**Product**
A small camera quadcopter drone that is stored in a tube and launched from it, or takes off from the ground.

**Who needs it and why**
- University labs and small inspection firms order it from our catalogue. They want an aircraft that rides in a rucksack and is flying seconds after it is taken out.
- They fly it outdoors in dry weather.

**Must fit**
- Our storage tube: 82 mm bore, 270 mm usable length.
- The customers' four-cell lithium chargers: XT60 plug and JST XH balance plug.
- The customers' 12 mm payload straps.

**Goals and targets**
- Take-off mass 400 g without payload.
- Hover for 15 minutes without payload.
- Carry 300 g strapped to the outside, for take-off from the ground.
- On leaving the tube, the rotors move into flying position and lock there with no help from the user. For storage they stay put away.
- The camera looks straight down, level forward, level backward and anywhere between.
- It stands unaided on level ground with the power off, ready for take-off.
- It survives a shock of 50 g along its length, stowed or ready to fly, without payload.
- The user can cut the power and charge the battery without tools.
- A broken rotor support or camera can be replaced with hand tools.

**Volume and cost**
- 200 aircraft a year.
- A middle-priced product. Cost matters, but tooling must make sense at this volume.

**Open**
- Layout, materials, processes and suppliers are the designer's choice.

---

### What the tube and the shocks ask for
The tube gives 82 mm across and 270 mm along, so length is the cheap direction. A 155 g battery at 50 g pushes with 0.155 × 50 × 9.81 = 76 N, either way. I expect the aircraft to come out near 457 g before wiring, so a landing at 50 g puts 224 N on whatever it stands on. Dry weather lets me cool by open vents and leave out seals.

### Four arms that hang down into the body
Large propellers save hover power, so I take 114 mm ones on arms that fold. Folding upward would let thrust push each arm toward its folded position, and the lock would carry it. Folding downward, thrust presses the arm onto its stop. The motors then hang under the arms, so that they face inward when stowed.

The pins lie at radius 35 mm and the motors 68.5 mm further out. The blades clear the 79 mm shell by 103.5 − 57 − 39.5 = 7 mm. Rigid blades would reach 57 mm below each folded motor, into the battery's space. Folding blades are both laid toward the hinge instead.

### Where the battery goes
The battery could stand between the folded motors. Arm, motor, hub and screw heads are 24.9 mm deep, so even with the arms out at radius 40.3 mm the core is 30.8 mm wide. A wall and clearance leave about 28 mm. My pack measures 35 × 30 × 73 mm, and a special slim one makes little sense for 200 aircraft. I stack instead: camera ball, battery, folded arms, then electronics, 245 mm in all.

### Opening and locking
A torsion spring of 0.8 mm wire opens each arm. Its rate is 206,000 × 0.8⁴ / (64 × 7 × 7.6) = 24.8 N mm per radian. Wound by 72° it gives 31 N mm with the arm level, and 70 N mm folded. Weight, catch, friction and leads take about 23.

One rigid ring could lock all four arms, but 0.25 mm of print scatter at the tail, 8.8 mm behind the pin, becomes 1.9 mm at the motor. Each arm therefore has its own sprung 10° wedge, which slides between the tail and a roof. It holds itself if friction on its two faces exceeds tan 5° = 0.09, and going 1.4 mm deeper takes up 0.25 mm.

A thumb ring has three clicks: catches free, catches drawn back for folding, and folded arms held. The user must set it to "free" once the tube holds the arms, so the slider has to be within reach at that moment.

### Lift, current and payload
With payload the weight before wiring is 0.757 × 9.81 = 7.4 N. The current is capped at 27 A, for an estimated 11.3 N, and at 45 A for 5 s, for 15.9 N. Pack and plug bear 30 A steadily.

At 5 N of thrust a rotor needs 71 W of ideal power. At an assumed 60% efficiency and 28,000 rpm that is 0.040 N m, against the motor's 0.06 peak. A payload centred 10 mm off one side shifts the balance by 20 mm, and the loaded pair of rotors carries 2.4 N each. That takes 0.019 N m, against 0.03 rated.

### A camera ball that is also the foot
The camera sits in a 62 mm ball with a dished flat, and the aircraft stands on the rim. The ball could hang on its servo, but each pivot sees about 110 N on landing. Two turned aluminium stubs in 8 × 12 × 3.5 mm bearings carry that, and the servo only turns the ball. From the bearings the load goes through brackets into the battery frame.

A ball plunger holds the lens down with 45 to 60 N mm when the power is off. The servo's 100 N mm at stall overcomes it.

### Thirteen printed designs, few tools
Thirteen moulds for 200 aircraft a year would not pay. Shell, frame, arms, ball and lock parts are powder-printed in PA12, which needs no supports and allows hollow arms and pillars. It asks for ways out for the powder, and for reaming where pins, bushes and bearings sit.

Arbors and hinge bushes are turned from acetal, the stubs from aluminium 6061-T6. Arm springs are bent from wire and phosphated, lock springs coiled. Pads and tapes are cut from foam, and the card cover is moulded in silicone. The flight controller and power board are our own FR4 boards. Motors, propellers, speed controller, radios, camera, servo, bearings, plungers and battery are bought.

### Wires past a hinge
Two 14 AWG leads climb from the battery socket to the speed controller in the head. Three leads per motor run under the arm, make a free loop at the hinge and end in a plug below the head. The loop sinks into a hollow pillar as the arm folds. Camera and servo leads leave the ball through the left stub, on the tilt axis. The signal harness comes down the left pillar.

### Putting it together and getting back in
1. Wind a spring into each arm, press the bush through, then fit motor and propeller.
2. Pin the arms into the head. Add catches, speed controller and motor plugs, and screw the head to the slotted body.
3. Add the flight controller, lock ring and cap.
4. Close the ball round camera and servo, lower it into the nose, and screw the nose to the frame.
5. Join the frame to the body, strap in the battery, slide the sleeve up and fit its four screws.

A snap-on hatch in the sleeve uncovers the battery's plugs. To change an arm, the sleeve, cap, lock ring and flight controller come off, and the battery socket is untied to give its leads slack. The head is then unscrewed and lifted to reach the motor's plug, and the pin is levered out from its free inner end. To change the camera, the sleeve comes off to unplug the ball's leads, then the nose, servo horn, brackets and stubs come off, and three screws open the ball.

### Check against the brief
The legs, the stronger arm root, the deeper catch and the larger pack named below aren't yet in the model that follows, and hold up its release.

- **Tube:** met. 80.6 mm over screw heads and card cover, 245 mm long.
- **Mass, 400 g:** missed. Bought parts alone weigh about 280 g, and I estimate 457 g before wiring. Shedding 57 g would take a third off the parts we make: can the buyer accept the extra mass, to which wiring, legs and a larger pack add?
- **Hover, 15 minutes:** missed. 22.1 Wh / 89 W is 14.9 minutes to an empty pack, with no reserve. The same cells made 25 mm longer, which fills the tube, give 22.1 × 98 / 73 = 29.7 Wh for 53 g more: 29.7 / (89 × (510 / 457)^1.5) is 17 minutes, or under 14 with a fifth kept back. It needs a larger pack that also holds more energy per gram and still bears 30 A.
- **Payload, 300 g:** met on thrust, 1.5 times the weight steadily; every 50 g that wiring and changes add takes off about 0.1. Hover falls to about 7 minutes. Standing with it is missed until the legs are in: centred 10 mm off one side, it moves the weight 20 mm, and the foot's edge is at 22 mm. The strap slots' centre, 6 mm behind the tilt axis, can also take 18 of the detent's 45 N mm. A load centred further out must be shared between both sides.
- **Opening and locking:** missed. The level arm has 8 N mm to spare, and the catches run dry, so opening is still to be tested. The arm's root sees an estimated 40 MPa at one corner when it hits its stop, against PA12's 48. That corner needs more section, and so a wider fork in the head, worked out for repeated openings, as a cracked arm can break in flight.
- **Held when stored:** met, by the ring's third place: the spring puts at most 70 / 6 = 12 N on a finger, and the head backs it.
- **Camera travel:** met. The ball is free over ±90°. The horn's twenty teeth are 18° apart, so it can sit 9° off centre, and a servo of 180° would then fall 9° short at one end. This one turns 200°, against the 180 + 18 = 198° needed, and the flight controller ends its travel at ±90° of the ball.
- **Standing:** missed. Sideways the aircraft tips at about 9°. Fore and aft the detent alone lets go once the weight is 45 N mm / 4.5 N = 10 mm off the tilt axis, at about 5°. Wind or a slope can topple it, even with the rotors turning. It needs legs on the nose that steady it while the ball stays the foot, unfold by themselves after a launch and fold flat enough for the sleeve to pass, their spread worked out for the loaded aircraft; they cost mass and perhaps some camera view.
- **50 g shock:** to be tested. The known weak place is the tip of a catch that locks shallow, which may bruise: 11 × 68.5 / 6.3 = 120 N on as little as 0.6 × 5 mm is 40 MPa before any peak at its edge, so catch and tail need more overlap. A pack grown to 155 + 53 = 208 g pushes with 102 N instead of 76, which the frame must bear too.
- **Power cut and charging without tools:** met, through the hatch. Changing the pack takes four screws. The plug is the only hard cut. Flying seconds after unpacking isn't shown: opening the hatch, plugging in and starting up must be timed, and may call for an outside switch.
- **Chargers:** met. The XT60 fits. A four-cell charger's JST XH socket has five ways, so the pack has a five-way plug and no thermistor, which would take a sixth. The charger therefore can't tell when the pack is too hot, so the pack's own protection needs a thermal cut-off that stops charging but never flight, which isn't specified yet.
- **Straps:** met. 13 mm slots for the 12 mm strap.
- **Repair with hand tools:** met, by screws and levered pins.
- **Outdoor use in dry weather:** not shown. The vents let rain in, and the heat of pack, speed controller and 4 W video transmitter must be measured in hover on a hot day.
- **Price at 200 a year:** not costed; parts, printing and assembly must be priced before release.

design.py (build123d, millimetres) builds the pieces and their assembly, and ends with product, the parts list, where each made piece names the folder of its shop programs. Its other words: bodies: what moves as one, the first standing still; joins: how the copies of a body hold; joints: a tree, each at 0 in the pose drawn; stops: copies that meet at the end of a range; followers: pushed along until they touch; springs: their two ends; cables: drawn only; order: each copy with the way it comes from, and how far; show: about six seconds of the product at work; yearly: how many are made in a year; spec: the ratings, loads, sizes and flows of such a product; drives: what moves each axis; tools: tool points with their payload; balances: it walks, flies, swims or balances. Part 1 of 3:

FILE: design.py
"""Folding camera quadcopter, 80 x 245 mm when stowed."""

import math
from functools import cache

from build123d import *


# Shell
R = 39.5  # 80.6 mm over the screw heads
WALL, SKIN, LINING = 1.0, 0.9, 0.8  # plates, round shells, pockets
EDGE = 0.3  # lead-in of bores, spigots and shaft ends
FIT, PLAY = 0.2, 0.25  # a side: push fit of thin shells, free fit
SLEEVE_Z, BODY_Z, HEAD_Z, CAP_Z, RING_Z, TOP_Z = 53, 133, 217, 224, 231, 245
ARMS = (-45, 45, 135, 225)  # front right, rear right, rear left, front left
PILLARS = (0, 90, 180, 270)

# Screws and heat-set inserts: thread, head diameter, head height
M16, M2, TAPPER = (1.6, 3.2, 1.3), (2, 4, 1.6), (1.7, 3.2, 1.4)
M16_CLEAR, M2_CLEAR, TAPPER_CLEAR, TAPPER_PILOT = 1.8, 2.3, 1.9, 1.35
M16_COARSE = 2.0  # ISO 273 coarse, for the screws of the battery frame: two prints scatter by up to 0.36 between them
M16_BORE, M2_BORE = 3.6, 4.4  # counterbores
M16_INSERT, M2_INSERT, M4_INSERT = (2.6, 3), (3, 4), (5, 4)  # diameter, length

# Slotted body
SLOT_NARROW, SLOT_WIDE = 13.5, 27
SLOT_TAPER_TOP, SLOT_TAPER_BOTTOM, SLOT_END_Z = 199.5, 168, 150.5
WEB_WINDOW, WEB_WINDOW_Z = (36.4, 13), 156.5
WEB_TOP_Z, LINING_TOP_Z, KEEL_T = 180, 192, 1.2
COAX_WAY_R, COAX_WAY = 26.5, 2.6  # notch in each keel
POCKET_VENT, POCKET_VENT_AT = (13, 5), (20.5, 4.5)
HEAD_SCREW_R = 33
LOWER_SCREW_Z = 138
TAB_ANGLE = -19  # from each arm
TAB = ((-9.6, 0), (-4.1, 5), (-4.1, 9.3), (0, 9.3), (2.6, 6), (2.6, 5), (7.3, 0))  # across, above the seam
TAB_R = 38.2  # inside of the tabs and of the sleeve's rims
TAB_SEAT_R, TAB_INSERT_R = 39, 37.9
FRAME_SCREW_SIDE, FRAME_SEAT, FRAME_BOSS = 13, 34.6, 33.2  # beside each slot and parallel to it

# Sleeve
SLEEVE_TAPER, SLEEVE_END_R = 12, 39.1
HATCH_W, HATCH_Z, HATCH_GAP = 42, (85, 125), 0.15  # over the battery plug, at the back
BARB, BARB_LEAD, NAIL_NOTCH = 0.5, 2, (10, 2.5)
BARB_Y = math.sqrt(TAB_R ** 2 - (HATCH_W / 2) ** 2)  # the square lands behind the window's sides
LOUVRE_ANGLES, LOUVRE_L, LOUVRE_H, LOUVRE_PITCH, LOUVRES, LOUVRE_Z = (24, 156), 16, 2, 5, 6, 84
PAYLOAD_SLOT, PAYLOAD_PITCH, PAYLOAD_Y, PAYLOAD_Z = (13, 2.5), 20, 6, 114

# Hinge
HINGE_R, HINGE_Z = 35, 221
PIN_D, PIN_L, PIN_FROM, PIN_PROUD = 2, 22, -10, 3  # its inner end stands free, to be levered out
KNURL_D, KNURL_L, KNURL_TEETH = 2.14, 2.5, 12
PIN_BORE, PIN_WAY = 2.01, 2.3  # printed size of the reamed bores; free way in from the outside
HINGE_BUSH_SEAT, HINGE_BUSH_D, HINGE_BUSH_BORE, HINGE_BUSH_L = 3.5, 3.54, 2.05, 13
FORK_GAP, LUG_T, LEDGE_W = 13.2, 2.2, 12.8
FORK_HALF = FORK_GAP / 2 + LUG_T
HEAD_FLOOR_Z = HEAD_Z + WALL
SPIGOT_R, VENT_D, TIE_R, TIE = 37.9, 21, 21.5, (2.4, 23)
LEDGE_R, LEDGE_TO, LEDGE_DROP, LEDGE_ROOT = 24, 30.6, 6.5, 4.5  # the stop under each tail
CAP_SCREW_ANGLE, CAP_SCREW_Z, CAP_SEAT_R, CAP_INSERT_R = 18.5, 228, 38.9, 37.8

# Arm, measured from its pin
ARM_L = 68.5
ARM_UNDER, ARM_TOP, ARM_TIP_TOP = -3, 4.3, 0.9
ARM_ROOT_W, ARM_TIP_W, ARM_WALL = 12.6, 25.6, 1
ARM_SHOULDER, ARM_FLARE, ARM_FULL, ARM_THIN, ARM_TIP = 5.2, 21.5, 53, 60, 69
TAIL_R, TAIL_W, TAIL_TOP, TAIL_BEVEL = 9.7, 10.2, 4, 1.5
KNUCKLE_R, KNUCKLE_TOP, KNUCKLE_BLEND = 5, 2.4, 6.5
MOTOR_SCREW_SEAT = ARM_UNDER + 2.3
HOLLOW_FROM, HOLLOW_TO, POWDER_HOLE = 14.5, 51, 4.2
MOTOR_LEAD_D, LEAD_SLEEVE, LEAD_SLEEVE_T = 1.6, (42, 56), 0.3
FOLD = 90

# Torsion spring and its arbor: 31 N mm open and 70 folded. Against it stand 15 of the arm's weight, 3 of the catch, 3 of pin and arbor and 2 of the leads
WIRE, COIL_R, COIL_PITCH, COIL_TURNS, LEG, LEG_DIP, PRELOAD = 0.8, 3.5, 0.82, 7, 9.5, 20, 72
COIL_ANGLE = 360 * COIL_TURNS + 90 + LEG_DIP
COIL_L = COIL_PITCH * COIL_ANGLE / 360
POCKET_R, POCKET_W, POCKET_WINDOW, LEG_SLOT = 4.2, 7.3, (2.6, 6), 1.6
ARBOR_D, ARBOR_BORE, ARBOR_L = 5.4, 3.7, 6.8

# Arm catch: a sprung wedge between each tail and a roof of the head. It locks itself, and finds its own depth: 1.4 mm either way takes up 0.25 of scatter
KEEPER_FROM, KEEPER_R, KEEPER_ROOF_R, KEEPER_ROOF_Y, KEEPER_TOP_Z = 21.3, 25, 29, (-8.3, 0.5), 232.5
CATCH_Z, CATCH_IN, CATCH_OUT = HINGE_Z + TAIL_TOP + 0.02, KEEPER_R + PLAY, 31.2
CATCH_TIP, CATCH_BACK, CATCH_END, CATCH_TRAVEL = -2.3, -7, -11.3, 6.4
CATCH_GUIDE_END, CATCH_SLOT = -13, 3.1  # the inner leg is the longer, so that the catch can't cock in its guides
CATCH_H, CATCH_LOW, CATCH_LEAD, WEDGE_ANGLE = 4, 2.6, 0.8, 10
TRIGGER_X, TRIGGER_Y, TRIGGER_TOP_Z = 32, -9.3, 230.8  # where the ring draws it back
LOCK_SPRING_X, LOCK_SPRING_Z, LOCK_SPRING_L, LOCK_SPRING_D, LOCK_WIRE = 27.7, 226.2, 12.7, 2.8, 0.25  # 0.6 N on the wedge, 1 N on the flank of a rising tail
LOCK_SPRING_FREE, LOCK_SPRING_COILS, PEG_D, PEG_L = 17.5, 16, 2, 2.8
LOCK_SPRING_SEAT = CATCH_BACK - LOCK_SPRING_L

# Cap
CAP_WALL, CAP_CHAMFER = 1.4, 4.6
CAP_WINDOW_W = 10.8
KNUCKLE_GAP = 0.5  # between each arm's knuckle and the inside of the rim
NOTCH_W, NOTCH_R, NOTCH_LAND_R = 26, 35, 36.3
PORT_W, PORT_H, PORT_Z, PORT_FROM = 16.8, 8, 226.8, 36.6  # memory card and USB-C, at the back
COVER_FLANGE, COVER_T, COVER_SQUEEZE, COVER_TAB, COVER_TRAVEL = 1.2, 0.8, 0.3, 3, 7
TETHER_AT, TETHER, TETHER_BAR, TETHER_SEAT = (10.8, 222.6), (1.6, 1.4), (5, 1.6), 34

# Lock ring. Right: the catches are free to lock. Second click: they are drawn back. Left: its fingers hold the folded arms.
LOCK_TURN, FREE_TURN = 12.5, 8.5
RING_IN_R, RING_OUT_R, RING_H = 34.8, 37.85, 3.1
RING_UNDER = RING_Z + PLAY
RING_ROOF = RING_UNDER + RING_H + PLAY
SLIDER_HALF_ANGLE, SLIDER_RIBS, SLIDER_TOP_Z = 8.4, 6, 244
DOG_R, DOG_ANGLES, DOG_Z = (32.5, 35.5), (-14, -10), 228  # one for each catch
FINGER_R, FINGER_Y, FINGER_Z = 27.6, (3.5, 6.5), 227  # one for each folded tail
POST_ANGLES, POST_RAMP = (1, 18), (3, 0.7)  # the head's post behind each finger; degrees and depth of its lead-in
DETENT_R, DETENT_ANGLE, DETENT_W, DETENT_DEPTH = 34.4, -101, 2, 0.58  # 120 degree notches

# Ball plunger M4 x 9, of the ring's detent and the camera ball's
PLUNGER_D, PLUNGER_L, PLUNGER_BALL, PLUNGER_STROKE, PLUNGER_BOSS = 4, 9, 2.5, 0.8, 8

# Motor 2004: four M2 on a 12 mm circle; 1.5 mm propeller pilot with M2 on a 5 mm circle
MOTOR_R = HINGE_R + ARM_L
MOTOR_PCD, MOTOR_BASE_H, MOTOR_RELIEF = 12, 3, 5
BELL_D, BELL_FROM, BELL_TO, MOTOR_H, BELL_SPOKES = 24.8, 4.3, 11.8, 13.6, 12
STATOR_D, STATOR_H, STATOR_SLOTS = 20, 4, 12
PROP_PCD, PROP_PILOT = 5, 1.5
SEAT_Z = HINGE_Z + ARM_UNDER - MOTOR_H

# Folding propeller, 4.5 inch
PROP_R, PIVOT_R = 57, 7.5
HUB_W, HUB_H, HUB_PLATE, HUB_BLOCK_W = 7.2, 5.7, 1, 5.6
EYE_R, EYE_H, BLADE_PIN_D = 2.9, 3.4, 2
BLADE_FOLD = 96
BLADE = (  # from the pivot, chord, pitch angle, thickness, rise, sweep
    (3.2, 5.2, 5, 2.6, 0, 0), (8, 8, 28, 1.6, 0, 0), (14, 11.4, 28, 1.2, 0.2, 0), (22, 12.8, 24, 1, 0.7, 0), (30, 12, 20, 0.85, 1, 0),
    (38, 10, 17, 0.7, 1.1, 0), (44, 7.4, 15, 0.6, 1, -0.2), (47.5, 4.6, 14, 0.5, 0.9, -0.6), (PROP_R - PIVOT_R, 1.4, 13, 0.3, 0.8, -1.2))
ROTORS = (42, -33, 48, -47)  # where each hub points
SPINS = (-1, 1, -1, 1)  # 1: anticlockwise from above

# Nose and camera ball
NOSE_TOP_Z = 55
NOSE = ((26, 0), (34.5, 27.5), (38, NOSE_TOP_Z))
TILT_Z, TILT = 22, 90
BALL_R, BALL_W = 31, 45.2
CHEEK_GAP, CHEEK_R, CAVITY_R = 46.6, 21.4, 32
CHEEK_LIP_R = 2  # where the cheeks' edges run into the arch over the ball
ARCH_KNEE_Z, ARCH_TOP, ARCH_BLEND = 26.4, (40, 51), 13.5
NOSE_SCREW, NOSE_SEAT_Z, NOSE_BORE = (29.2, 17.6), 50, 3.8
BALL_SCREWS = ((-19.3, -18.7, -1), (0, 27.5, -1), (19.3, -18.7, 1))  # x, z from the tilt axis, side of the head
BALL_SEAT, BALL_SPIGOT = 2.5, (3.4, 1)
STOP_R, STOP_PIN_L, STOP_FROM, STOP_OVER = 10.8, 8, 18.3, 2
PIVOT_X = 25  # where the bearings begin
BEARING_BORE, BEARING_D, BEARING_W, BEARING_FLANGE = 8, 12, 3.5, (13.6, 0.8)  # MF128
STUB_BORE, STUB_D, STUB_FLANGE_D, STUB_FLANGE_T, STUB_SCREW_Y, STUB_PILOT = 6.6, 9, 16.4, 1, 6.2, (7.25, 2.9)
STUB_SEAT = BEARING_BORE + 0.005  # k5
STUB_NECK = PIVOT_X - BALL_W / 2
BUSH_BORE, RIB_H = 5.5, 4.4
BRACKET_X, BRACKET_HALF, BRACKET_LEG, BRACKET_RING, BRACKET_TOP = (24, PIVOT_X + BEARING_W), 14.3, 3.5, 8.2, 13
BRACKET_SEAT, BRACKET_PAD, BRACKET_PEG_AT = BEARING_D - 0.1, (5.4, 3), (27.1, 12.5)
PARK_R, PARK_ANGLE, PARK_CAM, PARK_DIMPLE = 13, 35, (4.8, 2.4, 0.45), (1.85, 0.43)  # lens-down detent: 45 to 60 N mm
PARK_AT = (PARK_R * math.sin(math.radians(PARK_ANGLE)), PARK_R * math.cos(math.radians(PARK_ANGLE)))
PARK_NOSE_X = BALL_W / 2 + PLUNGER_STROKE + 0.05
CAMERA_W, CAMERA_H, LENS_D, LENS_L, LENS_Z = 19, 12, 14, 8, 1.5  # 19 mm camera with an M12 lens and two M2 side holes
CAMERA_SCREW_Z, CAMERA_LUG_T = LENS_Z + LENS_L + CAMERA_H / 2 - TILT_Z, 1.2
DISH_R, DISH_DEPTH, DRIVER_WAY = 19.5, 2.1, 4.2
SERVO_L, SERVO_W, SERVO_H, SERVO_X = 18.6, 7.6, 11.5, 9.9
SERVO_EAR, SERVO_EAR_AT, SERVO_EAR_T, SERVO_COLLAR_D, SERVO_COLLAR_H, SPLINE_D, SPLINE_H = 4, 7.5, 1.2, 7.2, 3, 3.9, 2.6
SERVO_SCREW_Z = SERVO_L - SERVO_W / 2 + SERVO_EAR / 2
HORN_W, HORN_H, HORN_SCREW_R, HORN_T = 6, 5.5, 10.3, 1.4
HORN_X = SERVO_X + SERVO_H + SERVO_COLLAR_H + 0.3

# Battery frame and what it carries
FRAME_R, FRAME_SIDE, FRAME_HALF, FRAME_FLANGE_X, FLOOR_RIB = 38, 18.8, 16, 28.5, 3
FLOOR_Z = NOSE_TOP_Z + WALL
PACK_W, PACK_D, PACK_H, PACK_CORNER, PULL_TAB = 35, 30, 73, 4, (14, 16)
PAD, PAD_T, PAD_CORNER, PAD_SQUEEZE, PACK_PLAY = (26, 20), 2, 4, 0.5, 0.4  # foam of 15 kPa with a slick facing: the pack slides at under 10 N
PACK_Z = FLOOR_Z + PAD_T - PAD_SQUEEZE
BACK_Y, BACK_W, BACK_FLANGE = PACK_D / 2 + 0.05, 14, 3
GUSSET_L, GUSSET_H = 5, 10
STRAP_Z, STRAP_W, STRAP_T = 88, 10, 1
XT60, XT60_PITCH, XT60_SOCKET_L, XT60_PLUG_L, XT60_NOSE, XT60_GRIP = (15.6, 8.1), 7.2, 16, 8, 7.5, (10, 2.8, 0.6)
XT60_Y, XT60_Z, BATTERY_LEAD_D, CABLE_TIE = 28.5, 108, 3.5, (2.5, 1)
CRADLE_Y = XT60_Y - XT60[1] / 2
BALANCE_PLUG, BALANCE_AT = (14.8, 4.1, 7.5), (-16, 25.5, 88)
BOARD_X = 23  # face of the board bosses
POWER_SIZE, POWER_T, POWER_Z, POWER_HOLES = (28, 40), 1.0, 83, (22, 34)
POWER_PLUGS = {"harness": (0, 15.8), "receiver": (7.5, 9), "video": (-7, 9), "servo": (-4.5, -16), "camera": (3.6, -16)}
VTX_W, VTX_T, VTX_Z, VTX_HOLES = 29, 1.6, 84, 20
RECEIVER, RECEIVER_Z = (11, 18, 3), 116
VIDEO_AERIAL_ANGLE, LINK_AERIAL_ANGLE, AERIAL_R, AERIAL_D, AERIAL_Z, AERIAL_GRIP = 0, 270, 31, 3, 138, 3  # in the pillars, above the pack
TAPE, TAPE_T, TAPE_CORNER = (10, 16), 1, 1.5

# Board stack in the head: M2 on a 20 mm square
STACK_R = 20 / math.sqrt(2)
ESC_Z, ESC_W, ESC_T, ESC_PAD_R, ESC_LEAD_AT, CAPACITOR = 220.5, 30, 1.6, 12.5, (2.5, 5), (8, 12)
DAMPER_D, DAMPER_WAIST, DAMPER_H, DAMPER_LIP, SPACER_D = 5.6, 4.2, 5.8, 1.2, 3
FC_Z, FC_T = ESC_Z + ESC_T + DAMPER_H, 1.0
STACK_H = DAMPER_H + FC_T + DAMPER_LIP
FC_OUTLINE = ((24, -5.1), (24, 5.1), (8, 21.1), (8, 36.7), (-8, 36.7), (-8, 21.1), (-24, 5.1), (-24, -5.1), (-5.1, -24), (5.1, -24))
FC_PLUGS = {"speed": (12.2, 12.2), "harness": (-12.2, -12.2), "satellite": (-12.2, 12.2)}
CARD_END, USB_AT = 37.75, (1, 37.4)  # the card of the push-push socket springs out 4 mm, past the skin
GPS_W, GPS_H = 20, 6
GPS_Z = TOP_Z - SKIN - TAPE_T - GPS_H
HARNESS_AT, HARNESS_D, CORE_D, PLUG_H = (-24, -7.8), 3.2, 0.6, 3.6

# Motor plugs, MR30: one hangs from the head's floor into each pillar
MR30, MR30_PITCH, MR30_SOCKET_L, MR30_PLUG_L, MR30_NOSE = (5.1, 11.9), 3.5, 11, 6, 5
MR30_R, MR30_TOP_Z, MR30_COLLAR = 26.5, 220, 0.8

UP, DOWN = (Align.CENTER, Align.CENTER, Align.MIN), (Align.CENTER, Align.CENTER, Align.MAX)


def polar(r, angle, z=0.0, side=0.0):
    """A point at radius r in that direction, and side further anticlockwise."""
    c, s = math.cos(math.radians(angle)), math.sin(math.radians(angle))
    return (r * c - side * s, r * s + side * c, z)


def facing(at, way):
    """A place whose z points that way."""
    return Plane(origin=at, z_dir=way).location


def radial(angle, r, z, side=0.0):
    """Places on the four sides of the body, z pointing outward."""
    return [facing(polar(r, a + angle, z, side), polar(1, a + angle)) for a in ARMS]


def block(x, y, z, mode=Mode.ADD):
    """A box between two values of each coordinate."""
    with Locations((sum(x) / 2, sum(y) / 2, sum(z) / 2)):
        Box(abs(x[1] - x[0]), abs(y[1] - y[0]), abs(z[1] - z[0]), mode=mode)


def both(half):
    return (-half, half)


def four(piece, mode=Mode.ADD, angle=0.0):
    """Adds a feature that is drawn on +X at each of the arms."""
    with PolarLocations(0, 4, ARMS[0] + angle):
        add(piece, mode=mode)


def ring(inner, outer, height):
    with BuildPart() as tube:
        Cylinder(outer / 2, height, align=UP)
        Cylinder(inner / 2, height, align=UP, mode=Mode.SUBTRACT)
    return tube.part


def sector(inner, outer, start, end):
    with BuildSketch() as sketch:
        with BuildLine():
            a, b = CenterArc((0, 0), inner, start, end - start), CenterArc((0, 0), outer, start, end - start)
            Line(a @ 0, b @ 0)
            Line(a @ 1, b @ 1)
        make_face()
    return sketch.sketch


def insert_hole(insert, clear, beyond=2):
    Cylinder(insert[0] / 2, insert[1], align=DOWN, mode=Mode.SUBTRACT)
    Cone(insert[0] / 2, insert[0] / 2 + EDGE, EDGE, align=DOWN, mode=Mode.SUBTRACT)
    Cylinder(insert[0] / 2 + EDGE, 0.5, align=UP, mode=Mode.SUBTRACT)
    Cylinder(clear / 2, insert[1] + beyond, align=DOWN, mode=Mode.SUBTRACT)


def sunk_hole(bore, clear, depth, above=6):
    Cylinder(bore / 2, above, align=UP, mode=Mode.SUBTRACT)
    Cylinder(clear / 2, depth, align=DOWN, mode=Mode.SUBTRACT)


CAP_SCREWS = radial(CAP_SCREW_ANGLE, CAP_SEAT_R, CAP_SCREW_Z)
CAP_INSERTS = radial(CAP_SCREW_ANGLE, CAP_INSERT_R, CAP_SCREW_Z)
TAB_SCREWS = radial(TAB_ANGLE, TAB_SEAT_R, LOWER_SCREW_Z)
TAB_INSERTS = radial(TAB_ANGLE, TAB_INSERT_R, LOWER_SCREW_Z)
FRAME_SCREWS = radial(0, FRAME_SEAT, LOWER_SCREW_Z, FRAME_SCREW_SIDE)
FRAME_INSERTS = radial(0, FRAME_BOSS - 0.1, LOWER_SCREW_Z, FRAME_SCREW_SIDE)
NOSE_SPOTS = [(sx * NOSE_SCREW[0], sy * NOSE_SCREW[1]) for sx in (1, -1) for sy in (-1, 1)]
POWER_PLANE = Plane((-BOARD_X, 0, POWER_Z), x_dir=(0, -1, 0), z_dir=(-1, 0, 0))
VTX_PLANE = Plane((BOARD_X, 0, VTX_Z), x_dir=(0, 1, 0), z_dir=(1, 0, 0))
POWER_SPOTS = [(sx * POWER_HOLES[0] / 2, sy * POWER_HOLES[1] / 2) for sx in (-1, 1) for sy in (-1, 1)]
VTX_SPOTS = [(sx * VTX_HOLES / 2, sy * VTX_HOLES / 2) for sx in (-1, 1) for sy in (-1, 1)]
STACK_SPOTS = [polar(STACK_R, a)[:2] for a in PILLARS]


# ---------------------------------------------------------------- slotted body and sleeve

@cache
def slot_prism(grow, start, end):
    """The keyhole that takes a folded arm, along +X."""
    narrow, wide = SLOT_NARROW / 2 + grow, SLOT_WIDE / 2 + grow
    with BuildPart() as prism:
        with BuildSketch(Plane.YZ.offset(start)):
            with BuildLine():
                Polyline((-wide, SLOT_END_Z), (-wide, SLOT_TAPER_BOTTOM), (-narrow, SLOT_TAPER_TOP), (-narrow, HEAD_Z + 1),
                         (narrow, HEAD_Z + 1), (narrow, SLOT_TAPER_TOP), (wide, SLOT_TAPER_BOTTOM), (wide, SLOT_END_Z))
                ThreePointArc((wide, SLOT_END_Z), (0, SLOT_END_Z - wide), (-wide, SLOT_END_Z))
            make_face()
        extrude(amount=end - start)
    return prism.part


def arm_pocket():
    """The keyhole, up to the thin webs that part it from its neighbours."""
    corner = LINING / math.sqrt(2)
    with BuildPart() as pocket:
        add(slot_prism(0, 0, R + 2))
        with BuildSketch(Plane.XY.offset(BODY_Z)):
            Polygon((corner, 0), (corner + 50, -50), (corner + 50, 50), align=None)
        extrude(amount=HEAD_Z - BODY_Z + 2, mode=Mode.INTERSECT)
    return pocket.part


@cache
def tab_prism(grow, inner, outer):
    """One of the sleeve's tabs, between two radii, on +X."""
    with BuildPart() as tab:
        with BuildSketch(Plane.YZ.offset(30)):
            with Locations((0, BODY_Z)):
                Polygon(*TAB[::-1], align=None)
            if grow:
                offset(amount=grow, kind=Kind.INTERSECTION)
        extrude(amount=12)
        with BuildSketch(Plane.XY.offset(BODY_Z)):
            Circle(outer)
            Circle(inner, mode=Mode.SUBTRACT)
        extrude(amount=15, mode=Mode.INTERSECT)
    return tab.part


def make_slotted_body():
    with BuildPart() as lower_bosses:  # they stand on the battery frame
        block((FRAME_BOSS, R), (FRAME_SCREW_SIDE - 3, FRAME_SCREW_SIDE + 3), (BODY_Z, LOWER_SCREW_Z + 3))
        with Locations(Rotation(0, 0, TAB_ANGLE)):
            block((TAB_INSERT_R - 4, R - WALL / 2), both(2.6), (BODY_Z, LOWER_SCREW_Z + 2.6))
        block((0, R), both(KEEL_T / 2), (BODY_Z, SLOT_END_Z))
        with Locations((COAX_WAY_R + COAX_WAY / 2, 0, BODY_Z)):
            Box(COAX_WAY, KEEL_T, COAX_WAY, align=UP, mode=Mode.SUBTRACT)
    with BuildPart() as notch:  # seat of the root of the head's ledge, and the way of the motor leads into the pillar
        block((0, HINGE_R + ARM_UNDER + PLAY), both(FORK_HALF + PLAY), (HEAD_Z - LEDGE_ROOT - PLAY, HEAD_Z))
        block((0, LEDGE_R), both(SLOT_WIDE / 2), (LINING_TOP_Z, HEAD_Z))
    with BuildPart() as vents:  # air from the pockets goes down through them and past the video transmitter
        with BuildSketch(Plane.XY.offset(BODY_Z)):
            with Locations(*[(POCKET_VENT_AT[0], side) for side in both(POCKET_VENT_AT[1])]):
                RectangleRounded(*POCKET_VENT, 2)
        extrude(amount=SLOT_END_Z - BODY_Z)
    with BuildPart() as body:
        with BuildSketch(Plane.XY.offset(BODY_Z)):
            Circle(R + 1)
            Circle(R - SKIN, mode=Mode.SUBTRACT)
        extrude(amount=HEAD_Z - BODY_Z)
        four(slot_prism(LINING, 2, R))  # linings of the pockets; the pillars between them are hollow
        with Locations((0, 0, SLOT_END_Z - SLOT_WIDE / 2 - LINING - 0.3)):
            Cylinder(4, HEAD_Z - BODY_Z, align=UP)
        four(tab_prism(WALL + 0.2, TAB_R - FIT - WALL, R), angle=TAB_ANGLE)
        four(lower_bosses.part)
        with BuildSketch(Plane.XY.offset(HEAD_Z)):
            with PolarLocations(HEAD_SCREW_R + 3, 4):
                SlotCenterToCenter(6, 6)
        extrude(amount=-M2_INSERT[1] - 1)
        with Locations((0, 0, BODY_Z)):
            Cylinder(R, HEAD_Z - BODY_Z, align=UP, mode=Mode.INTERSECT)
        four(arm_pocket(), Mode.SUBTRACT)
        four(vents.part, Mode.SUBTRACT)
        four(notch.part, Mode.SUBTRACT)
        block(both(SLOT_NARROW / 2 + 2), both(SLOT_NARROW / 2 + 2), (WEB_TOP_Z, HEAD_Z), Mode.SUBTRACT)  # open core, for the battery's leads
        for plane in (Plane.XZ, Plane.YZ):  # room for the folded hubs
            with BuildSketch(plane):
                with Locations((0, WEB_WINDOW_Z)):
                    RectangleRounded(*WEB_WINDOW, 0.8)
            extrude(amount=WALL, both=True, mode=Mode.SUBTRACT)
        four(tab_prism(FIT, TAB_R - FIT, R + 1), Mode.SUBTRACT, TAB_ANGLE)
        with Locations(*TAB_INSERTS):
            insert_hole(M16_INSERT, M16_CLEAR, 1.2)
        with Locations(*FRAME_SCREWS):
            sunk_hole(M16_BORE + 0.3, M16_COARSE, 2)
        with Locations(*[polar(HEAD_SCREW_R, a, HEAD_Z) for a in PILLARS]):
            insert_hole(M2_INSERT, M2_CLEAR)
    return body.part


def hatch_form(gap):
    """A piece of the sleeve's back, bevelled above and below, so that it seats in its window"""
    (low, high), bevel = HATCH_Z, 3
    with BuildPart() as form:
        with BuildSketch(Plane.XZ):
            Polygon((R - bevel, low + bevel + gap), (R + 1, low - 1 + gap), (R + 1, high + 1 - gap), (R - bevel, high - bevel - gap), align=None)
        revolve(axis=Axis.Z, revolution_arc=180)
        block(both(HATCH_W / 2 - gap), (0, R + 1), (SLEEVE_Z, BODY_Z), Mode.INTERSECT)
    return form.part


def make_sleeve():
    """The battery cover: it slides off over the nose."""
    knee, high = SLEEVE_Z + SLEEVE_TAPER, BODY_Z + 12
    with BuildPart() as between_tabs:
        block(both(R + 1), both(R + 1), (BODY_Z, high))
        four(tab_prism(0, TAB_R - 1, R + 1), Mode.SUBTRACT, TAB_ANGLE)
    with BuildPart() as sleeve:
        with BuildSketch(Plane.XZ):
            Polygon((TAB_R, SLEEVE_Z), (SLEEVE_END_R, SLEEVE_Z), (R, knee), (R, high), (TAB_R, high), (TAB_R, BODY_Z - 3),
                    (R - SKIN, BODY_Z - 5), (R - SKIN, knee), (TAB_R, FLOOR_Z), align=None)
        revolve(axis=Axis.Z)
        for sx in (-1, 1):
            block((sx * HATCH_W / 2, sx * (HATCH_W / 2 + 0.8)), (BARB_Y, BARB_Y + 0.8), HATCH_Z)
        add([between_tabs.part, hatch_form(0)], mode=Mode.SUBTRACT)
        with Locations(*TAB_SCREWS):
            sunk_hole(M16_BORE - 0.2, M16_CLEAR, 2)
        for angle in LOUVRE_ANGLES:  # beside the video transmitter and the buzzer
            with BuildSketch(Plane(polar(R + 1, angle, LOUVRE_Z), x_dir=polar(1, angle + 90), z_dir=polar(1, angle))):
                with GridLocations(0, LOUVRE_PITCH, 1, LOUVRES):
                    SlotOverall(LOUVRE_L, LOUVRE_H)
            extrude(amount=-4, mode=Mode.SUBTRACT)
        with BuildSketch(Plane.YZ):
            with Locations(*[(PAYLOAD_Y, PAYLOAD_Z + z) for z in both(PAYLOAD_PITCH / 2)]):
                SlotOverall(*PAYLOAD_SLOT)
        extrude(amount=R + 1, both=True, mode=Mode.SUBTRACT)
        with BuildSketch(Plane.XZ):
            with Locations((HATCH_W / 2, sum(HATCH_Z) / 2)):  # a nail pushes the hatch aside here, and lifts it
                RectangleRounded(2 * NAIL_NOTCH[1], NAIL_NOTCH[0], 2)
        extrude(amount=-R, mode=Mode.SUBTRACT)
    return sleeve.part


def make_plug_hatch():
    """It bows to let its barbs through. Behind it a hand reaches the battery's plug, which is the main switch"""
    edge, middle = HATCH_W / 2 - HATCH_GAP, sum(HATCH_Z) / 2
    ledge, tip = BARB_Y - 0.05, HATCH_W / 2 + BARB
    with BuildPart() as barb:
        with BuildSketch(Plane.XY.offset(middle)):
            Polygon((edge - WALL, R), (edge - WALL, ledge - BARB_LEAD), (edge, ledge - BARB_LEAD), (tip, ledge - 0.4), (tip, ledge), (edge, ledge), (edge, R), align=None)
            Circle(R - SKIN / 2, mode=Mode.INTERSECT)
        extrude(amount=HATCH_Z[1] - middle - 4, both=True)
        block((edge, R), (0, R), (middle - NAIL_NOTCH[0] / 2 - 2, middle + NAIL_NOTCH[0] / 2 + 2), Mode.SUBTRACT)
    with BuildPart() as hatch:
        with BuildSketch(Plane.XY.offset(SLEEVE_Z)):
            Circle(R)
            Circle(R - SKIN, mode=Mode.SUBTRACT)
        extrude(amount=BODY_Z - SLEEVE_Z)
        add(hatch_form(HATCH_GAP), mode=Mode.INTERSECT)
        add([barb.part, mirror(barb.part, Plane.YZ, mode=Mode.PRIVATE)])
    return hatch.part


# ---------------------------------------------------------------- hinge head, lock ring and cap

def card_port(grow=0.0, inner=PORT_FROM, outer=R + 1):
    """The opening for the memory card and the USB plug, at the back, between two radii."""
    with BuildPart() as port:
        with BuildSketch(Plane.XZ):
            with Locations((0, PORT_Z)):
                RectangleRounded(PORT_W + 2 * grow, PORT_H + 2 * grow, 1 + grow)
        extrude(amount=-outer)
        add(shell_between(inner, outer), mode=Mode.INTERSECT)
    return port.part


def shell_between(inner, outer):
    """A tube about the body's axis, as high as head and cap."""
    with BuildPart() as tube:
        with Locations((0, 0, HEAD_Z)):
            add(ring(2 * inner, 2 * outer, TOP_Z - HEAD_Z))
    return tube.part


def wedge_z(y):
    """The height of a locked catch's back, and of the roof over it."""
    return CATCH_Z + CATCH_H + (CATCH_TIP - y) * math.tan(math.radians(WEDGE_ANGLE))


def hinge_fork():
    """Lugs, pin bosses, the ledge that stops the arm open and folded, and the keeper of its catch, on +X."""
    face, seat, far = HINGE_R + ARM_UNDER, HINGE_Z - KNUCKLE_R, PIN_FROM + PIN_L - PIN_PROUD
    bed, end, near, post = CATCH_Z - PLAY, CATCH_END - CATCH_TRAVEL, -FORK_GAP / 2, FINGER_R - FIT
    with BuildPart() as slide:  # bed, guides and spring post of the catch
        block((KEEPER_R - LINING, CATCH_OUT + PLAY + WALL), (end, near), (bed - WALL, CATCH_Z + 1.3))
        block((KEEPER_R, CATCH_OUT + PLAY), (end, near), (bed, RING_Z), Mode.SUBTRACT)
        block((LOCK_SPRING_X - 1.6, CATCH_OUT + PLAY + WALL), (LOCK_SPRING_SEAT - WALL, end), (bed - WALL, CATCH_Z + CATCH_LOW))
        block((KEEPER_R, LOCK_SPRING_X + 1.6), (LOCK_SPRING_SEAT, end), (bed, RING_Z), Mode.SUBTRACT)
        with Locations(facing((LOCK_SPRING_X, LOCK_SPRING_SEAT, LOCK_SPRING_Z), (0, 1, 0))):
            Cone(PEG_D / 2, PEG_D / 2 - 0.2, PEG_L, align=UP)
        Cylinder(SPIGOT_R - EDGE, TOP_Z, align=UP, mode=Mode.INTERSECT)
    with BuildPart() as fork:
        block((KEEPER_FROM, R), both(FORK_HALF), (HEAD_Z, CAP_Z))
        block((KEEPER_FROM, KEEPER_R), (-FORK_HALF, KEEPER_ROOF_Y[1] + 2), (CAP_Z, KEEPER_TOP_Z))
        with BuildSketch(Plane.YZ.offset(KEEPER_R)):
            Polygon(*[(y, wedge_z(y) + 0.02) for y in KEEPER_ROOF_Y], *[(y, KEEPER_TOP_Z) for y in KEEPER_ROOF_Y[::-1]], align=None)
        extrude(amount=KEEPER_ROOF_R - KEEPER_R)
        with BuildSketch(Plane.XY.offset(CAP_Z)):  # this post backs the ring's finger, which a ramp leads onto it
            add(sector(KEEPER_R - 2, post, *POST_ANGLES))
            Polygon(*[polar(r, POST_ANGLES[1] - back)[:2] for r, back in ((post, POST_RAMP[0]), (post + 1, 0), (post - POST_RAMP[1], 0))], align=None, mode=Mode.SUBTRACT)
        extrude(amount=RING_Z - CAP_Z)
        block((LEDGE_R, face), both(FORK_HALF), (HEAD_Z - LEDGE_ROOT, HEAD_Z))
        with BuildSketch(Plane.XZ):
            Polygon((LEDGE_R, HEAD_Z - LEDGE_ROOT), (face - 3, HEAD_Z - LEDGE_DROP), (face, HEAD_Z - LEDGE_DROP), (face, seat), (LEDGE_R, seat), align=None)
        extrude(amount=LEDGE_W / 2, both=True)
        with Locations(facing((HINGE_R, far, HINGE_Z), (0, 1, 0))):
            Cylinder(2.7, PIN_L + 8, align=DOWN)
        block((HINGE_R - 1, HINGE_R + 4), (PIN_FROM - 4, far), (HEAD_Z, HINGE_Z))
        block((HINGE_R - 1.5, HINGE_R + 4), (PIN_FROM + PIN_L, PIN_FROM + PIN_L + 1.5), (HEAD_Z, HINGE_Z))  # the pin is driven home against this
        add(slide.part)
    return fork.part


def hinge_window():
    """The room of an arm, its spring and its pin, on +X."""
    half, face, seat = FORK_GAP / 2, HINGE_R + ARM_UNDER, HINGE_Z - KNUCKLE_R
    with BuildPart() as window:
        with BuildSketch(Plane.XZ):
            Polygon((KEEPER_R, seat), (LEDGE_TO, seat), (face, HINGE_Z - KNUCKLE_BLEND - 0.7), (R + 1, HINGE_Z - KNUCKLE_BLEND - 0.7), (R + 1, RING_Z + 1),
                    (face, RING_Z + 1), (face, CATCH_Z + 2), (KEEPER_R, CATCH_Z + 2), align=None)
        extrude(amount=half, both=True)
        with Locations(facing((HINGE_R, 0, HINGE_Z), (0, 1, 0))):
            Cylinder(TAIL_R + EDGE, TAIL_W + 3 * EDGE)
        block((0, R + 1), both(half), (0, seat), Mode.SUBTRACT)
        with BuildSketch(Plane.XZ):
            Polygon((LEDGE_TO, seat), (face, HINGE_Z - KNUCKLE_BLEND - 0.7), (R, HINGE_Z - KNUCKLE_BLEND - 0.7), (R, seat), align=None)
        extrude(amount=half, both=True)
        block((HINGE_R - COIL_R - WIRE / 2, R), both(POCKET_W / 2 + 0.1), (HEAD_Z - LEDGE_DROP - 1, HINGE_Z))  # seat of the spring's leg
        with Locations(facing((HINGE_R, PIN_FROM, HINGE_Z), (0, -1, 0))):
            Cylinder(PIN_BORE / 2, PIN_L - 1, align=DOWN)
            Cylinder(PIN_WAY / 2, 15, align=UP)  # the pin is pressed in from the outside
            Cone(PIN_BORE / 2, PIN_WAY / 2, EDGE, align=DOWN)
        with Locations(facing((HINGE_R, half, HINGE_Z), (0, 1, 0))):
            Cone(PIN_BORE / 2 + EDGE, PIN_BORE / 2, EDGE, align=UP)
    return window.part


def make_hinge_head():
    with BuildPart() as cap_boss:
        block((CAP_INSERT_R - 4, SPIGOT_R - 0.3), both(2.6), (CAP_SCREW_Z - 2.6, RING_Z - 0.4))
    with BuildPart() as head:
        with BuildSketch(Plane.XZ):
            Polygon((0, HEAD_Z), (R, HEAD_Z), (R, CAP_Z), (SPIGOT_R, CAP_Z), (SPIGOT_R, RING_Z - EDGE), (SPIGOT_R - EDGE, RING_Z),
                    (SPIGOT_R - WALL, RING_Z), (SPIGOT_R - WALL, CAP_Z - 1), (R - WALL, CAP_Z - 2.6), (R - WALL, HEAD_FLOOR_Z), (0, HEAD_FLOOR_Z), align=None)
        revolve(axis=Axis.Z)
        with BuildSketch(Plane.XY.offset(CAP_Z)):  # the tab under the slider, which clocks the cap
            with Locations((0, -R)):
                Rectangle(NOTCH_W - 2 * FIT, 12)
            Circle(SPIGOT_R - WALL / 2, mode=Mode.SUBTRACT)
        extrude(amount=RING_Z - CAP_Z)
        four(hinge_fork())
        four(cap_boss.part, angle=CAP_SCREW_ANGLE)
        with BuildSketch(Plane.XY.offset(HEAD_FLOOR_Z)):  # ties from fork to fork, and collars of the motor sockets
            with PolarLocations(TIE_R, 4):
                Rectangle(*TIE)
            with PolarLocations(MR30_R, 4):
                RectangleRounded(*[size + 2 * (MR30_COLLAR + 0.1) for size in MR30], 2)
        extrude(amount=MR30_TOP_Z - HEAD_FLOOR_Z)
        with Locations(polar(DETENT_R, DETENT_ANGLE, RING_Z)):
            Cylinder(PLUNGER_BOSS / 2, M4_INSERT[1] + WALL, align=DOWN)
        block([TETHER_AT[0] + side for side in both(TETHER_BAR[0] / 2)], (TETHER_SEAT, R), (HEAD_FLOOR_Z, CAP_Z))  # stop of the card cover's tail
        with Locations((0, 0, HEAD_Z - 10)):
            Cylinder(R, 30, align=UP, mode=Mode.INTERSECT)
        with Locations(*[(*p, ESC_Z) for p in STACK_SPOTS]):
            Cylinder(2.9, M2_INSERT[1] + 1, align=DOWN)
            insert_hole(M2_INSERT, M2_CLEAR)
        four(hinge_window(), Mode.SUBTRACT)
        with Locations(*CAP_INSERTS):
            insert_hole(M16_INSERT, M16_CLEAR, 1.2)
        with Locations(polar(DETENT_R, DETENT_ANGLE, RING_Z)):
            insert_hole(M4_INSERT, PLUNGER_D + EDGE)
        with BuildSketch(Plane.XY.offset(HEAD_Z)):
            with PolarLocations(HEAD_SCREW_R, 4):
                Circle(M2_CLEAR / 2)
            with Locations(polar(DETENT_R, DETENT_ANGLE)):
                Circle(PLUNGER_D / 2 + EDGE)
            Circle(VENT_D / 2)  # air from the slots reaches the speed controller, and the battery's leads leave it
        extrude(amount=WALL, mode=Mode.SUBTRACT)
        with BuildSketch(Plane.XY.offset(HEAD_Z)):
            with PolarLocations(MR30_R, 4):
                add(mr30_outline(0.1))
            with Locations(HARNESS_AT):  # the harness and its plug pass before the socket beside them is bonded in
                SlotOverall(HARNESS_D + 2, HARNESS_D + 0.4, rotation=90)
        extrude(amount=MR30_TOP_Z - HEAD_Z, mode=Mode.SUBTRACT)
        add(card_port(), mode=Mode.SUBTRACT)
        block(both(PORT_W / 2), (PORT_FROM - 1, R), (CATCH_Z + CATCH_LOW, RING_Z), Mode.SUBTRACT)
        x, z = TETHER_AT
        block((x - TETHER[0] / 2 - FIT, x + TETHER[0] / 2 + FIT), (TETHER_SEAT, R), (z - TETHER[1] / 2 - FIT, RING_Z), Mode.SUBTRACT)  # the cap shuts this slit over the cover's tail
    return head.part


def make_arm_catch():
    """On +X, locked. While the arm is folded or rising, its tip rides on the flank of the tail"""
    low, slot = CATCH_Z + CATCH_LOW, [LOCK_SPRING_X + side for side in both(CATCH_SLOT / 2)]
    with BuildPart() as catch:
        with BuildSketch(Plane.YZ.offset(CATCH_IN)):
            Polygon((CATCH_END, CATCH_Z), (CATCH_TIP - CATCH_LEAD, CATCH_Z), (CATCH_TIP, CATCH_Z + CATCH_LEAD), (CATCH_TIP, wedge_z(CATCH_TIP)),
                    (CATCH_BACK, wedge_z(CATCH_BACK)), (CATCH_BACK, low), (CATCH_END, low), align=None)
        extrude(amount=CATCH_OUT - CATCH_IN)
        block((KEEPER_ROOF_R, CATCH_OUT), (CATCH_END, CATCH_TIP), (low, RING_Z), Mode.SUBTRACT)
        block(slot, (CATCH_END, CATCH_BACK), (CATCH_Z, low), Mode.SUBTRACT)
        block((CATCH_IN, slot[0]), (CATCH_GUIDE_END, CATCH_END), (CATCH_Z, low - LINING))
        block((slot[1], TRIGGER_X), (CATCH_END, TRIGGER_Y), (low - LINING, TRIGGER_TOP_Z))
        with Locations(facing((LOCK_SPRING_X, CATCH_BACK, LOCK_SPRING_Z), (0, -1, 0))):
            Cone(PEG_D / 2, PEG_D / 2 - 0.2, PEG_L, align=UP)
    return catch.part


def make_lock_ring():
    """Slider, four dogs and four fingers in one, drawn at its right-hand end."""
    top, face, (near, far) = RING_UNDER + RING_H, HINGE_R - KNUCKLE_R - 0.03, FINGER_Y
    with BuildPart() as dog:
        with BuildSketch(Plane.XY.offset(DOG_Z)):
            add(sector(*DOG_R, *DOG_ANGLES))
        extrude(amount=top - DOG_Z)
        with BuildSketch(Plane.XY.offset(DOG_Z)):  # raked: its inner corner pushes the catch straight back, close to the spring
            with Locations(polar(DOG_R[0], DOG_ANGLES[0])):
                Rectangle(8, 3, rotation=LOCK_TURN, align=(Align.CENTER, Align.MAX))
        extrude(amount=RING_UNDER - DOG_Z, mode=Mode.SUBTRACT)
    with BuildPart() as finger:  # drawn with the slider at the left, behind the folded tail
        with BuildSketch(Plane.XY.offset(FINGER_Z)):
            Polygon((KEEPER_R, near), (face - 0.4, near), (face, near + 0.6), (face, far), (KEEPER_R, far), align=None)
        extrude(amount=top - FINGER_Z)
        block((KEEPER_R, RING_IN_R + 1), (near + 0.6, far), (RING_UNDER, top))
        Cylinder(FINGER_R, top, align=UP, mode=Mode.SUBTRACT)
    middle, pitch = -90 + LOCK_TURN / 2, 2 * SLIDER_HALF_ANGLE / SLIDER_RIBS
    with BuildPart() as slider:
        with BuildSketch(Plane.XZ):
            Polygon((NOTCH_R + 0.3, RING_UNDER), (R, RING_UNDER), (R, TOP_Z - CAP_CHAMFER), (NOTCH_R + 0.9, SLIDER_TOP_Z), (NOTCH_R + 0.3, SLIDER_TOP_Z), align=None)
        revolve(axis=Axis.Z, revolution_arc=2 * SLIDER_HALF_ANGLE)
        with BuildSketch(Plane.XY.offset(RING_UNDER)):
            with PolarLocations(R + 0.15, SLIDER_RIBS + 1, 0, 2 * SLIDER_HALF_ANGLE + pitch):
                Rectangle(1.25, 1.25, rotation=45)
        extrude(amount=SLIDER_TOP_Z - RING_UNDER, mode=Mode.SUBTRACT)
    with BuildPart() as notch:
        with BuildSketch(Plane.YZ.offset(DETENT_R)):
            Polygon((-DETENT_W / 2, RING_UNDER), (DETENT_W / 2, RING_UNDER), (0, RING_UNDER + DETENT_DEPTH), align=None)
        extrude(amount=PLUNGER_BALL / 2, both=True)
    with BuildPart() as lock:
        with BuildSketch(Plane.XY.offset(RING_UNDER)):
            Circle(RING_OUT_R)
            Circle(RING_IN_R, mode=Mode.SUBTRACT)
            add(sector(DETENT_R - 2.2, RING_IN_R + 1, DETENT_ANGLE - 4, DETENT_ANGLE + LOCK_TURN + 4))
        extrude(amount=RING_H)
        four(dog.part)
        four(finger.part, angle=LOCK_TURN)
        with Locations(Rotation(0, 0, middle - SLIDER_HALF_ANGLE)):
            add(slider.part)
        with Locations(*[Rotation(0, 0, DETENT_ANGLE + turn) for turn in (0, FREE_TURN, LOCK_TURN)]):
            add(notch.part, mode=Mode.SUBTRACT)
    return lock.part

def make_cap():
    inner, knee = R - CAP_WALL, TOP_Z - CAP_CHAMFER
    stop = LOCK_TURN / 2 + SLIDER_HALF_ANGLE  # the slider ends its travel on the sides of the notch
    with BuildPart() as room:
        with BuildSketch(Plane.XZ):
            Polygon((0, CAP_Z), (inner + EDGE, CAP_Z), (inner, CAP_Z + EDGE), (inner, RING_ROOF), (R - WALL, RING_ROOF + 1), (R - WALL, knee - 0.4),
                    (R - CAP_CHAMFER - 0.4, TOP_Z - SKIN), (0, TOP_Z - SKIN), align=None)
        revolve(axis=Axis.Z)
        with BuildSketch(Plane.XY.offset(RING_ROOF)):  # back of the notch, and ribs that keep the ring down
            add(sector(NOTCH_R - WALL, R, -90 - stop - 6, -90 + stop + 6))
            with PolarLocations(R - 2, 5, ARMS[0], 337.5):
                Rectangle(4, 1.2)
        extrude(amount=TOP_Z - RING_ROOF, mode=Mode.SUBTRACT)
        with BuildSketch(Plane.XY.offset(TOP_Z - SKIN)):  # pocket of the satellite receiver
            Rectangle(GPS_W + 2 * (WALL + FIT), GPS_W + 2 * (WALL + FIT))
            Rectangle(GPS_W + 2 * FIT, GPS_W + 2 * FIT, mode=Mode.SUBTRACT)
        extrude(amount=-2.5, mode=Mode.SUBTRACT)
    with BuildPart() as window:  # the tail of a folded arm stands in it
        block((inner - 2, R + 1), both(CAP_WINDOW_W / 2), (CAP_Z, RING_Z))
        with BuildSketch(Plane.XZ):  # the knuckle is wider than the tail, and turns in this relief behind the rim
            with Locations((HINGE_R, HINGE_Z)):
                Circle(TAIL_TOP + KNUCKLE_GAP)
                Rectangle(KNUCKLE_TOP + KNUCKLE_GAP, KNUCKLE_R, align=(Align.MIN, Align.MIN))
        extrude(amount=FORK_GAP / 2 + EDGE, both=True)
    with BuildPart() as recess:  # a nail gets under the tab of the card cover here
        block((-PORT_W / 2 - COVER_FLANGE - COVER_TAB - 2.5, -PORT_W / 2 - COVER_FLANGE), (0, R), (PORT_Z - 2, PORT_Z + 3))
        add(shell_between(R - 0.6, R + 1), mode=Mode.INTERSECT)
    mouth = (NOTCH_W / 2, -math.sqrt(R ** 2 - (NOTCH_W / 2) ** 2))
    land, back = polar(NOTCH_LAND_R, stop - 90)[:2], polar(NOTCH_R, stop - 90)[:2]
    side = [back, land, mouth, (mouth[0], -R - 1)]
    with BuildPart() as cap:
        with Locations((0, 0, CAP_Z)):
            Cylinder(R, TOP_Z - CAP_Z, align=UP)
        chamfer(cap.edges().group_by(Axis.Z)[-1], CAP_CHAMFER)
        add(room.part, mode=Mode.SUBTRACT)
        with BuildSketch(Plane.XY.offset(RING_Z)):
            with BuildLine():
                Polyline(*side, *[(-x, y) for x, y in side[::-1]])
                ThreePointArc((-back[0], back[1]), (0, -NOTCH_R), back)
            make_face()
        extrude(amount=TOP_Z - RING_Z, mode=Mode.SUBTRACT)
        block(both(NOTCH_W / 2), (-R - 1, -RING_IN_R), (CAP_Z, RING_UNDER), Mode.SUBTRACT)
        four(window.part, Mode.SUBTRACT)
        add([card_port(), recess.part], mode=Mode.SUBTRACT)
        with Locations(*CAP_SCREWS):
            sunk_hole(M16_BORE - 0.2, M16_CLEAR, 2)
    return cap.part


def make_card_cover():
    """A rubber cup, which its port squeezes. It hangs by the bar of its tail when it is out"""
    (x, z), bar = TETHER_AT, TETHER_SEAT - COVER_TRAVEL
    with BuildPart() as flange:
        with BuildSketch(Plane.XZ):
            with Locations((0, PORT_Z)):
                RectangleRounded(PORT_W + 2 * COVER_FLANGE, PORT_H + 2 * COVER_FLANGE, 1 + COVER_FLANGE)
            with Locations((-PORT_W / 2 - COVER_FLANGE, PORT_Z + 0.5)):
                RectangleRounded(2 * COVER_TAB, 4.4, 1.5)
            with Locations((x - 1.5, z + 0.3)):
                SlotCenterToCenter(3.2, 3.4, rotation=-10)
        extrude(amount=-R - 1)
        add(shell_between(R, R + COVER_T), mode=Mode.INTERSECT)
    with BuildPart() as cover:
        add(card_port(COVER_SQUEEZE, SPIGOT_R - 0.3, R + COVER_T / 2))
        block(both(PORT_W / 2 - WALL), (0, CARD_END + 0.9), (PORT_Z - PORT_H / 2 + WALL, RING_ROOF), Mode.SUBTRACT)
        add(flange.part)
        with BuildSketch(Plane.XY.offset(z)):
            with Locations((x, bar)):
                Rectangle(TETHER[0], math.sqrt((R + COVER_T / 2) ** 2 - x ** 2) - bar, align=(Align.CENTER, Align.MIN))
                Rectangle(*TETHER_BAR, align=(Align.CENTER, Align.MAX))
        extrude(amount=TETHER[1] / 2, both=True)
    return cover.part


def make_lock_spring():
    return ring(LOCK_SPRING_D - 2 * LOCK_WIRE, LOCK_SPRING_D, LOCK_SPRING_L)


# ---------------------------------------------------------------- arm

def arm_crown(inset):
    """What lies under the arm's back, which is curved like the body and thins toward the motor."""
    half = ARM_TIP_W / 2 + 1
    drop = R - math.sqrt(R ** 2 - half ** 2)
    with BuildPart() as crown:
        for x, top in ((0, ARM_TOP), (ARM_FLARE, ARM_TOP), (ARM_THIN, ARM_TIP_TOP), (ARM_TIP + half, ARM_TIP_TOP)):
            with BuildSketch(Plane.YZ.offset(x)):
                with BuildLine():
                    back = ThreePointArc((-half, top - inset - drop), (0, top - inset), (half, top - inset - drop))
                    Polyline(back @ 1, (half, ARM_UNDER - 1), (-half, ARM_UNDER - 1), back @ 0)
                make_face()
        loft(ruled=True)
    return crown.part


def arm_hollow():
    """With a hole at each end, under the motor leads, by which its powder runs out"""
    floor = ARM_UNDER + ARM_WALL
    root, wide = ARM_ROOT_W / 2 - ARM_WALL - 0.1, ARM_TIP_W / 2 - ARM_WALL - 1.6
    with BuildPart() as hollow:
        with BuildSketch(Plane.XY.offset(floor)):
            Polygon((HOLLOW_FROM, -root), (ARM_FLARE, -root), (HOLLOW_TO, -wide), (HOLLOW_TO, wide), (ARM_FLARE, root), (HOLLOW_FROM, root), align=None)
        extrude(amount=ARM_TOP - floor)
        add(arm_crown(ARM_WALL), mode=Mode.INTERSECT)
        with Locations((ARM_FLARE, 0, ARM_UNDER), (HOLLOW_TO - POWDER_HOLE, 0, ARM_UNDER)):
            Cylinder(POWDER_HOLE / 2, ARM_WALL + 0.5, align=UP)
    return hollow.part


def make_arm():
    """The origin is on the pin. The outline is that of the slot, which it shuts when folded."""
    root, tip = ARM_ROOT_W / 2, ARM_TIP_W / 2
    heel = Vector(0, COIL_R + WIRE / 2).rotate(Axis.Z, -LEG_DIP)  # the spring's leg lies under a sloping roof
    roof = heel + Vector(LEG + 1, 0).rotate(Axis.Z, -LEG_DIP)
    with BuildPart() as tail:  # its bevel pushes the ring's finger aside, should the slider be too far left
        with BuildSketch(Plane.XZ):
            Polygon((-TAIL_R, -KNUCKLE_R), (0, -KNUCKLE_R), (ARM_SHOULDER, 0), (ARM_SHOULDER, TAIL_TOP), (-TAIL_R, TAIL_TOP), align=None)
            Circle(TAIL_R, mode=Mode.INTERSECT)
        extrude(amount=TAIL_W / 2, both=True)
        with BuildSketch(Plane.YZ.offset(-POCKET_R - 1)):
            with Locations((TAIL_W / 2, TAIL_TOP)):
                RegularPolygon(TAIL_BEVEL, 4)
        extrude(amount=-TAIL_R, mode=Mode.SUBTRACT)
    with BuildPart() as knuckle:  # low enough to turn under the cap's rim; its chamfer leads it into the fork
        with BuildSketch(Plane.XZ):
            Circle(KNUCKLE_R)
            with Locations((KNUCKLE_BLEND, ARM_UNDER + 0.5)):
                Circle(0.5)
            with Locations((KNUCKLE_BLEND, KNUCKLE_TOP)):
                Circle(0.5)
            make_hull()
        extrude(amount=root, both=True)
        block(both(TAIL_R), both(root), (KNUCKLE_TOP, TAIL_R), Mode.SUBTRACT)
        with BuildSketch(Plane.XZ):
            Circle(TAIL_TOP)
        extrude(amount=root, both=True)
        chamfer([e for e in knuckle.edges().filter_by(GeomType.CIRCLE) if e.center().X < 0 and e.radius > TAIL_TOP + 0.5], EDGE)
    with BuildPart() as arm:
        with BuildSketch(Plane.XY.offset(ARM_UNDER)):
            with BuildLine():
                Polyline((ARM_TIP, tip), (ARM_FULL, tip), (ARM_FLARE, root), (ARM_SHOULDER, root),
                         (ARM_SHOULDER, -root), (ARM_FLARE, -root), (ARM_FULL, -tip), (ARM_TIP, -tip))
                ThreePointArc((ARM_TIP, -tip), (ARM_TIP + tip, 0), (ARM_TIP, tip))
            make_face()
            fillet([v for v in vertices() if abs(v.X - ARM_FULL) < 0.01], 40)
        extrude(amount=ARM_TOP - ARM_UNDER + 1)
        chamfer([e for e in arm.faces().sort_by(Axis.Z)[0].edges() if e.center().X > ARM_SHOULDER + 1], 0.5)
        add(arm_crown(0), mode=Mode.INTERSECT)
        add(arm_hollow(), mode=Mode.SUBTRACT)
        add([tail.part, knuckle.part])
        with BuildSketch(Plane.XZ):  # pocket of the torsion spring, whose back keeps it wound until the arm is in
            Circle(POCKET_R)
            Polygon((-POCKET_R, 0), (-POCKET_R, -KNUCKLE_R), (LEG, -KNUCKLE_R), (LEG, ARM_UNDER), (POCKET_R, ARM_UNDER), (POCKET_R, 0), align=None)
        extrude(amount=POCKET_W / 2, both=True, mode=Mode.SUBTRACT)
        with BuildSketch():  # its window ends in a full round, which leads the back's load gently into the cheeks
            with Locations((-POCKET_WINDOW[0], 0)):
                Rectangle(sum(POCKET_WINDOW) - POCKET_W / 2, POCKET_W, align=(Align.MIN, Align.CENTER))
            with Locations((POCKET_WINDOW[1] - POCKET_W / 2, 0)):
                Circle(POCKET_W / 2)
        extrude(amount=ARM_TOP + 1, mode=Mode.SUBTRACT)
        with BuildSketch(Plane.XZ.offset(-POCKET_W / 2)):
            Polygon((0, ARM_UNDER), (roof.X, ARM_UNDER), (roof.X, roof.Y), (heel.X, heel.Y), align=None)
        extrude(amount=LEG_SLOT, mode=Mode.SUBTRACT)
        with Locations(*[facing((0, side * root, 0), (0, side, 0)) for side in (-1, 1)]):
            Cylinder(HINGE_BUSH_SEAT / 2, root, align=DOWN, mode=Mode.SUBTRACT)
            Cone(HINGE_BUSH_SEAT / 2, HINGE_BUSH_SEAT / 2 + EDGE, EDGE, align=DOWN, mode=Mode.SUBTRACT)
        with Locations((ARM_L, 0, MOTOR_SCREW_SEAT)):
            Hole(MOTOR_RELIEF / 2)
            with PolarLocations(MOTOR_PCD / 2, 4, 45):
                sunk_hole(M2_BORE, M2_CLEAR, 4)
    return arm.part


def make_torsion_spring():
    """Wound so that folding the arm winds it tighter"""
    with BuildPart() as spring:
        with BuildLine() as path:
            coil = Helix(COIL_PITCH, COIL_L, COIL_R)
            first = Line(coil @ 0 - Vector(0, LEG), coil @ 0)
            Line(coil @ 1, coil @ 1 + Vector(0, LEG).rotate(Axis.Z, COIL_ANGLE))
        with BuildSketch(Plane(first @ 0, z_dir=first % 0)):
            Circle(WIRE / 2)
        sweep(path=path.line)
    return spring.part


def make_spring_arbor():
    with BuildPart() as arbor:
        add(ring(ARBOR_BORE, ARBOR_D, ARBOR_L))
        chamfer(arbor.edges().filter_by(GeomType.CIRCLE).group_by(SortBy.RADIUS)[-1], EDGE)
        chamfer(arbor.edges().filter_by(GeomType.CIRCLE).group_by(SortBy.RADIUS)[0].sort_by(Axis.Z)[-1], EDGE)
    return arbor.part


def make_hinge_bush():
    """Pressed through both cheeks and the arbor, it holds the wound spring in the arm; its ends are the thrust faces. Its bore is led in at the top"""
    with BuildPart() as bush:
        add(ring(HINGE_BUSH_BORE, HINGE_BUSH_D, HINGE_BUSH_L))
        chamfer(bush.edges().filter_by(GeomType.CIRCLE).group_by(SortBy.RADIUS)[-1].sort_by(Axis.Z)[0], EDGE)
        chamfer(bush.edges().filter_by(GeomType.CIRCLE).group_by(SortBy.RADIUS)[0].sort_by(Axis.Z)[-1], EDGE)
    return bush.part


def make_lead_sleeve():
    """Heat-shrink tube round the three leads of a motor, along z; its flat side is bonded under the arm."""
    with BuildPart() as sleeve:
        with BuildSketch():
            SlotOverall(3 * (MOTOR_LEAD_D + 0.1) + 2 * LEAD_SLEEVE_T, MOTOR_LEAD_D + 0.1 + 2 * LEAD_SLEEVE_T)
            offset(amount=-LEAD_SLEEVE_T, mode=Mode.SUBTRACT)
        extrude(amount=LEAD_SLEEVE[1] - LEAD_SLEEVE[0])
    return sleeve.part


def mr30_outline(grow):
    """Two bevelled corners key the plug."""
    with BuildSketch() as outline:
        Rectangle(MR30[0] + 2 * grow, MR30[1] + 2 * grow)
        chamfer(outline.vertices().group_by(Axis.Y)[-1], 1.4)
    return outline.sketch


def make_motor_socket():
    """z = 0 is its mouth, which looks down."""
    with BuildPart() as socket:
        extrude(mr30_outline(0), amount=MR30_SOCKET_L)
        extrude(mr30_outline(-0.7), amount=MR30_NOSE + 0.2, mode=Mode.SUBTRACT)
    return socket.part


def make_motor_plug():
    with BuildPart() as plug:
        extrude(mr30_outline(0), amount=-MR30_PLUG_L)
        extrude(mr30_outline(-0.68), amount=MR30_NOSE)
    return plug.part


# ---------------------------------------------------------------- motor and propeller, bought

def make_motor_base():
    with BuildPart() as base:
        with BuildSketch():
            Circle(4.8)
            with PolarLocations(MOTOR_PCD / 4, 4, 45):
                SlotCenterToCenter(MOTOR_PCD / 2, 3.6)
        extrude(amount=MOTOR_BASE_H)
        with Locations((0, 0, MOTOR_BASE_H)):
            Cylinder(6.9, 0.5, align=UP)
        Cylinder(3.5, 10, align=UP)  # bearing tube
        Cylinder(1.55, 10, align=UP, mode=Mode.SUBTRACT)
        with PolarLocations(MOTOR_PCD / 2, 4, 45):
            Cylinder(M2[0] / 2, MOTOR_BASE_H + 0.5, align=UP, mode=Mode.SUBTRACT)
    return base.part
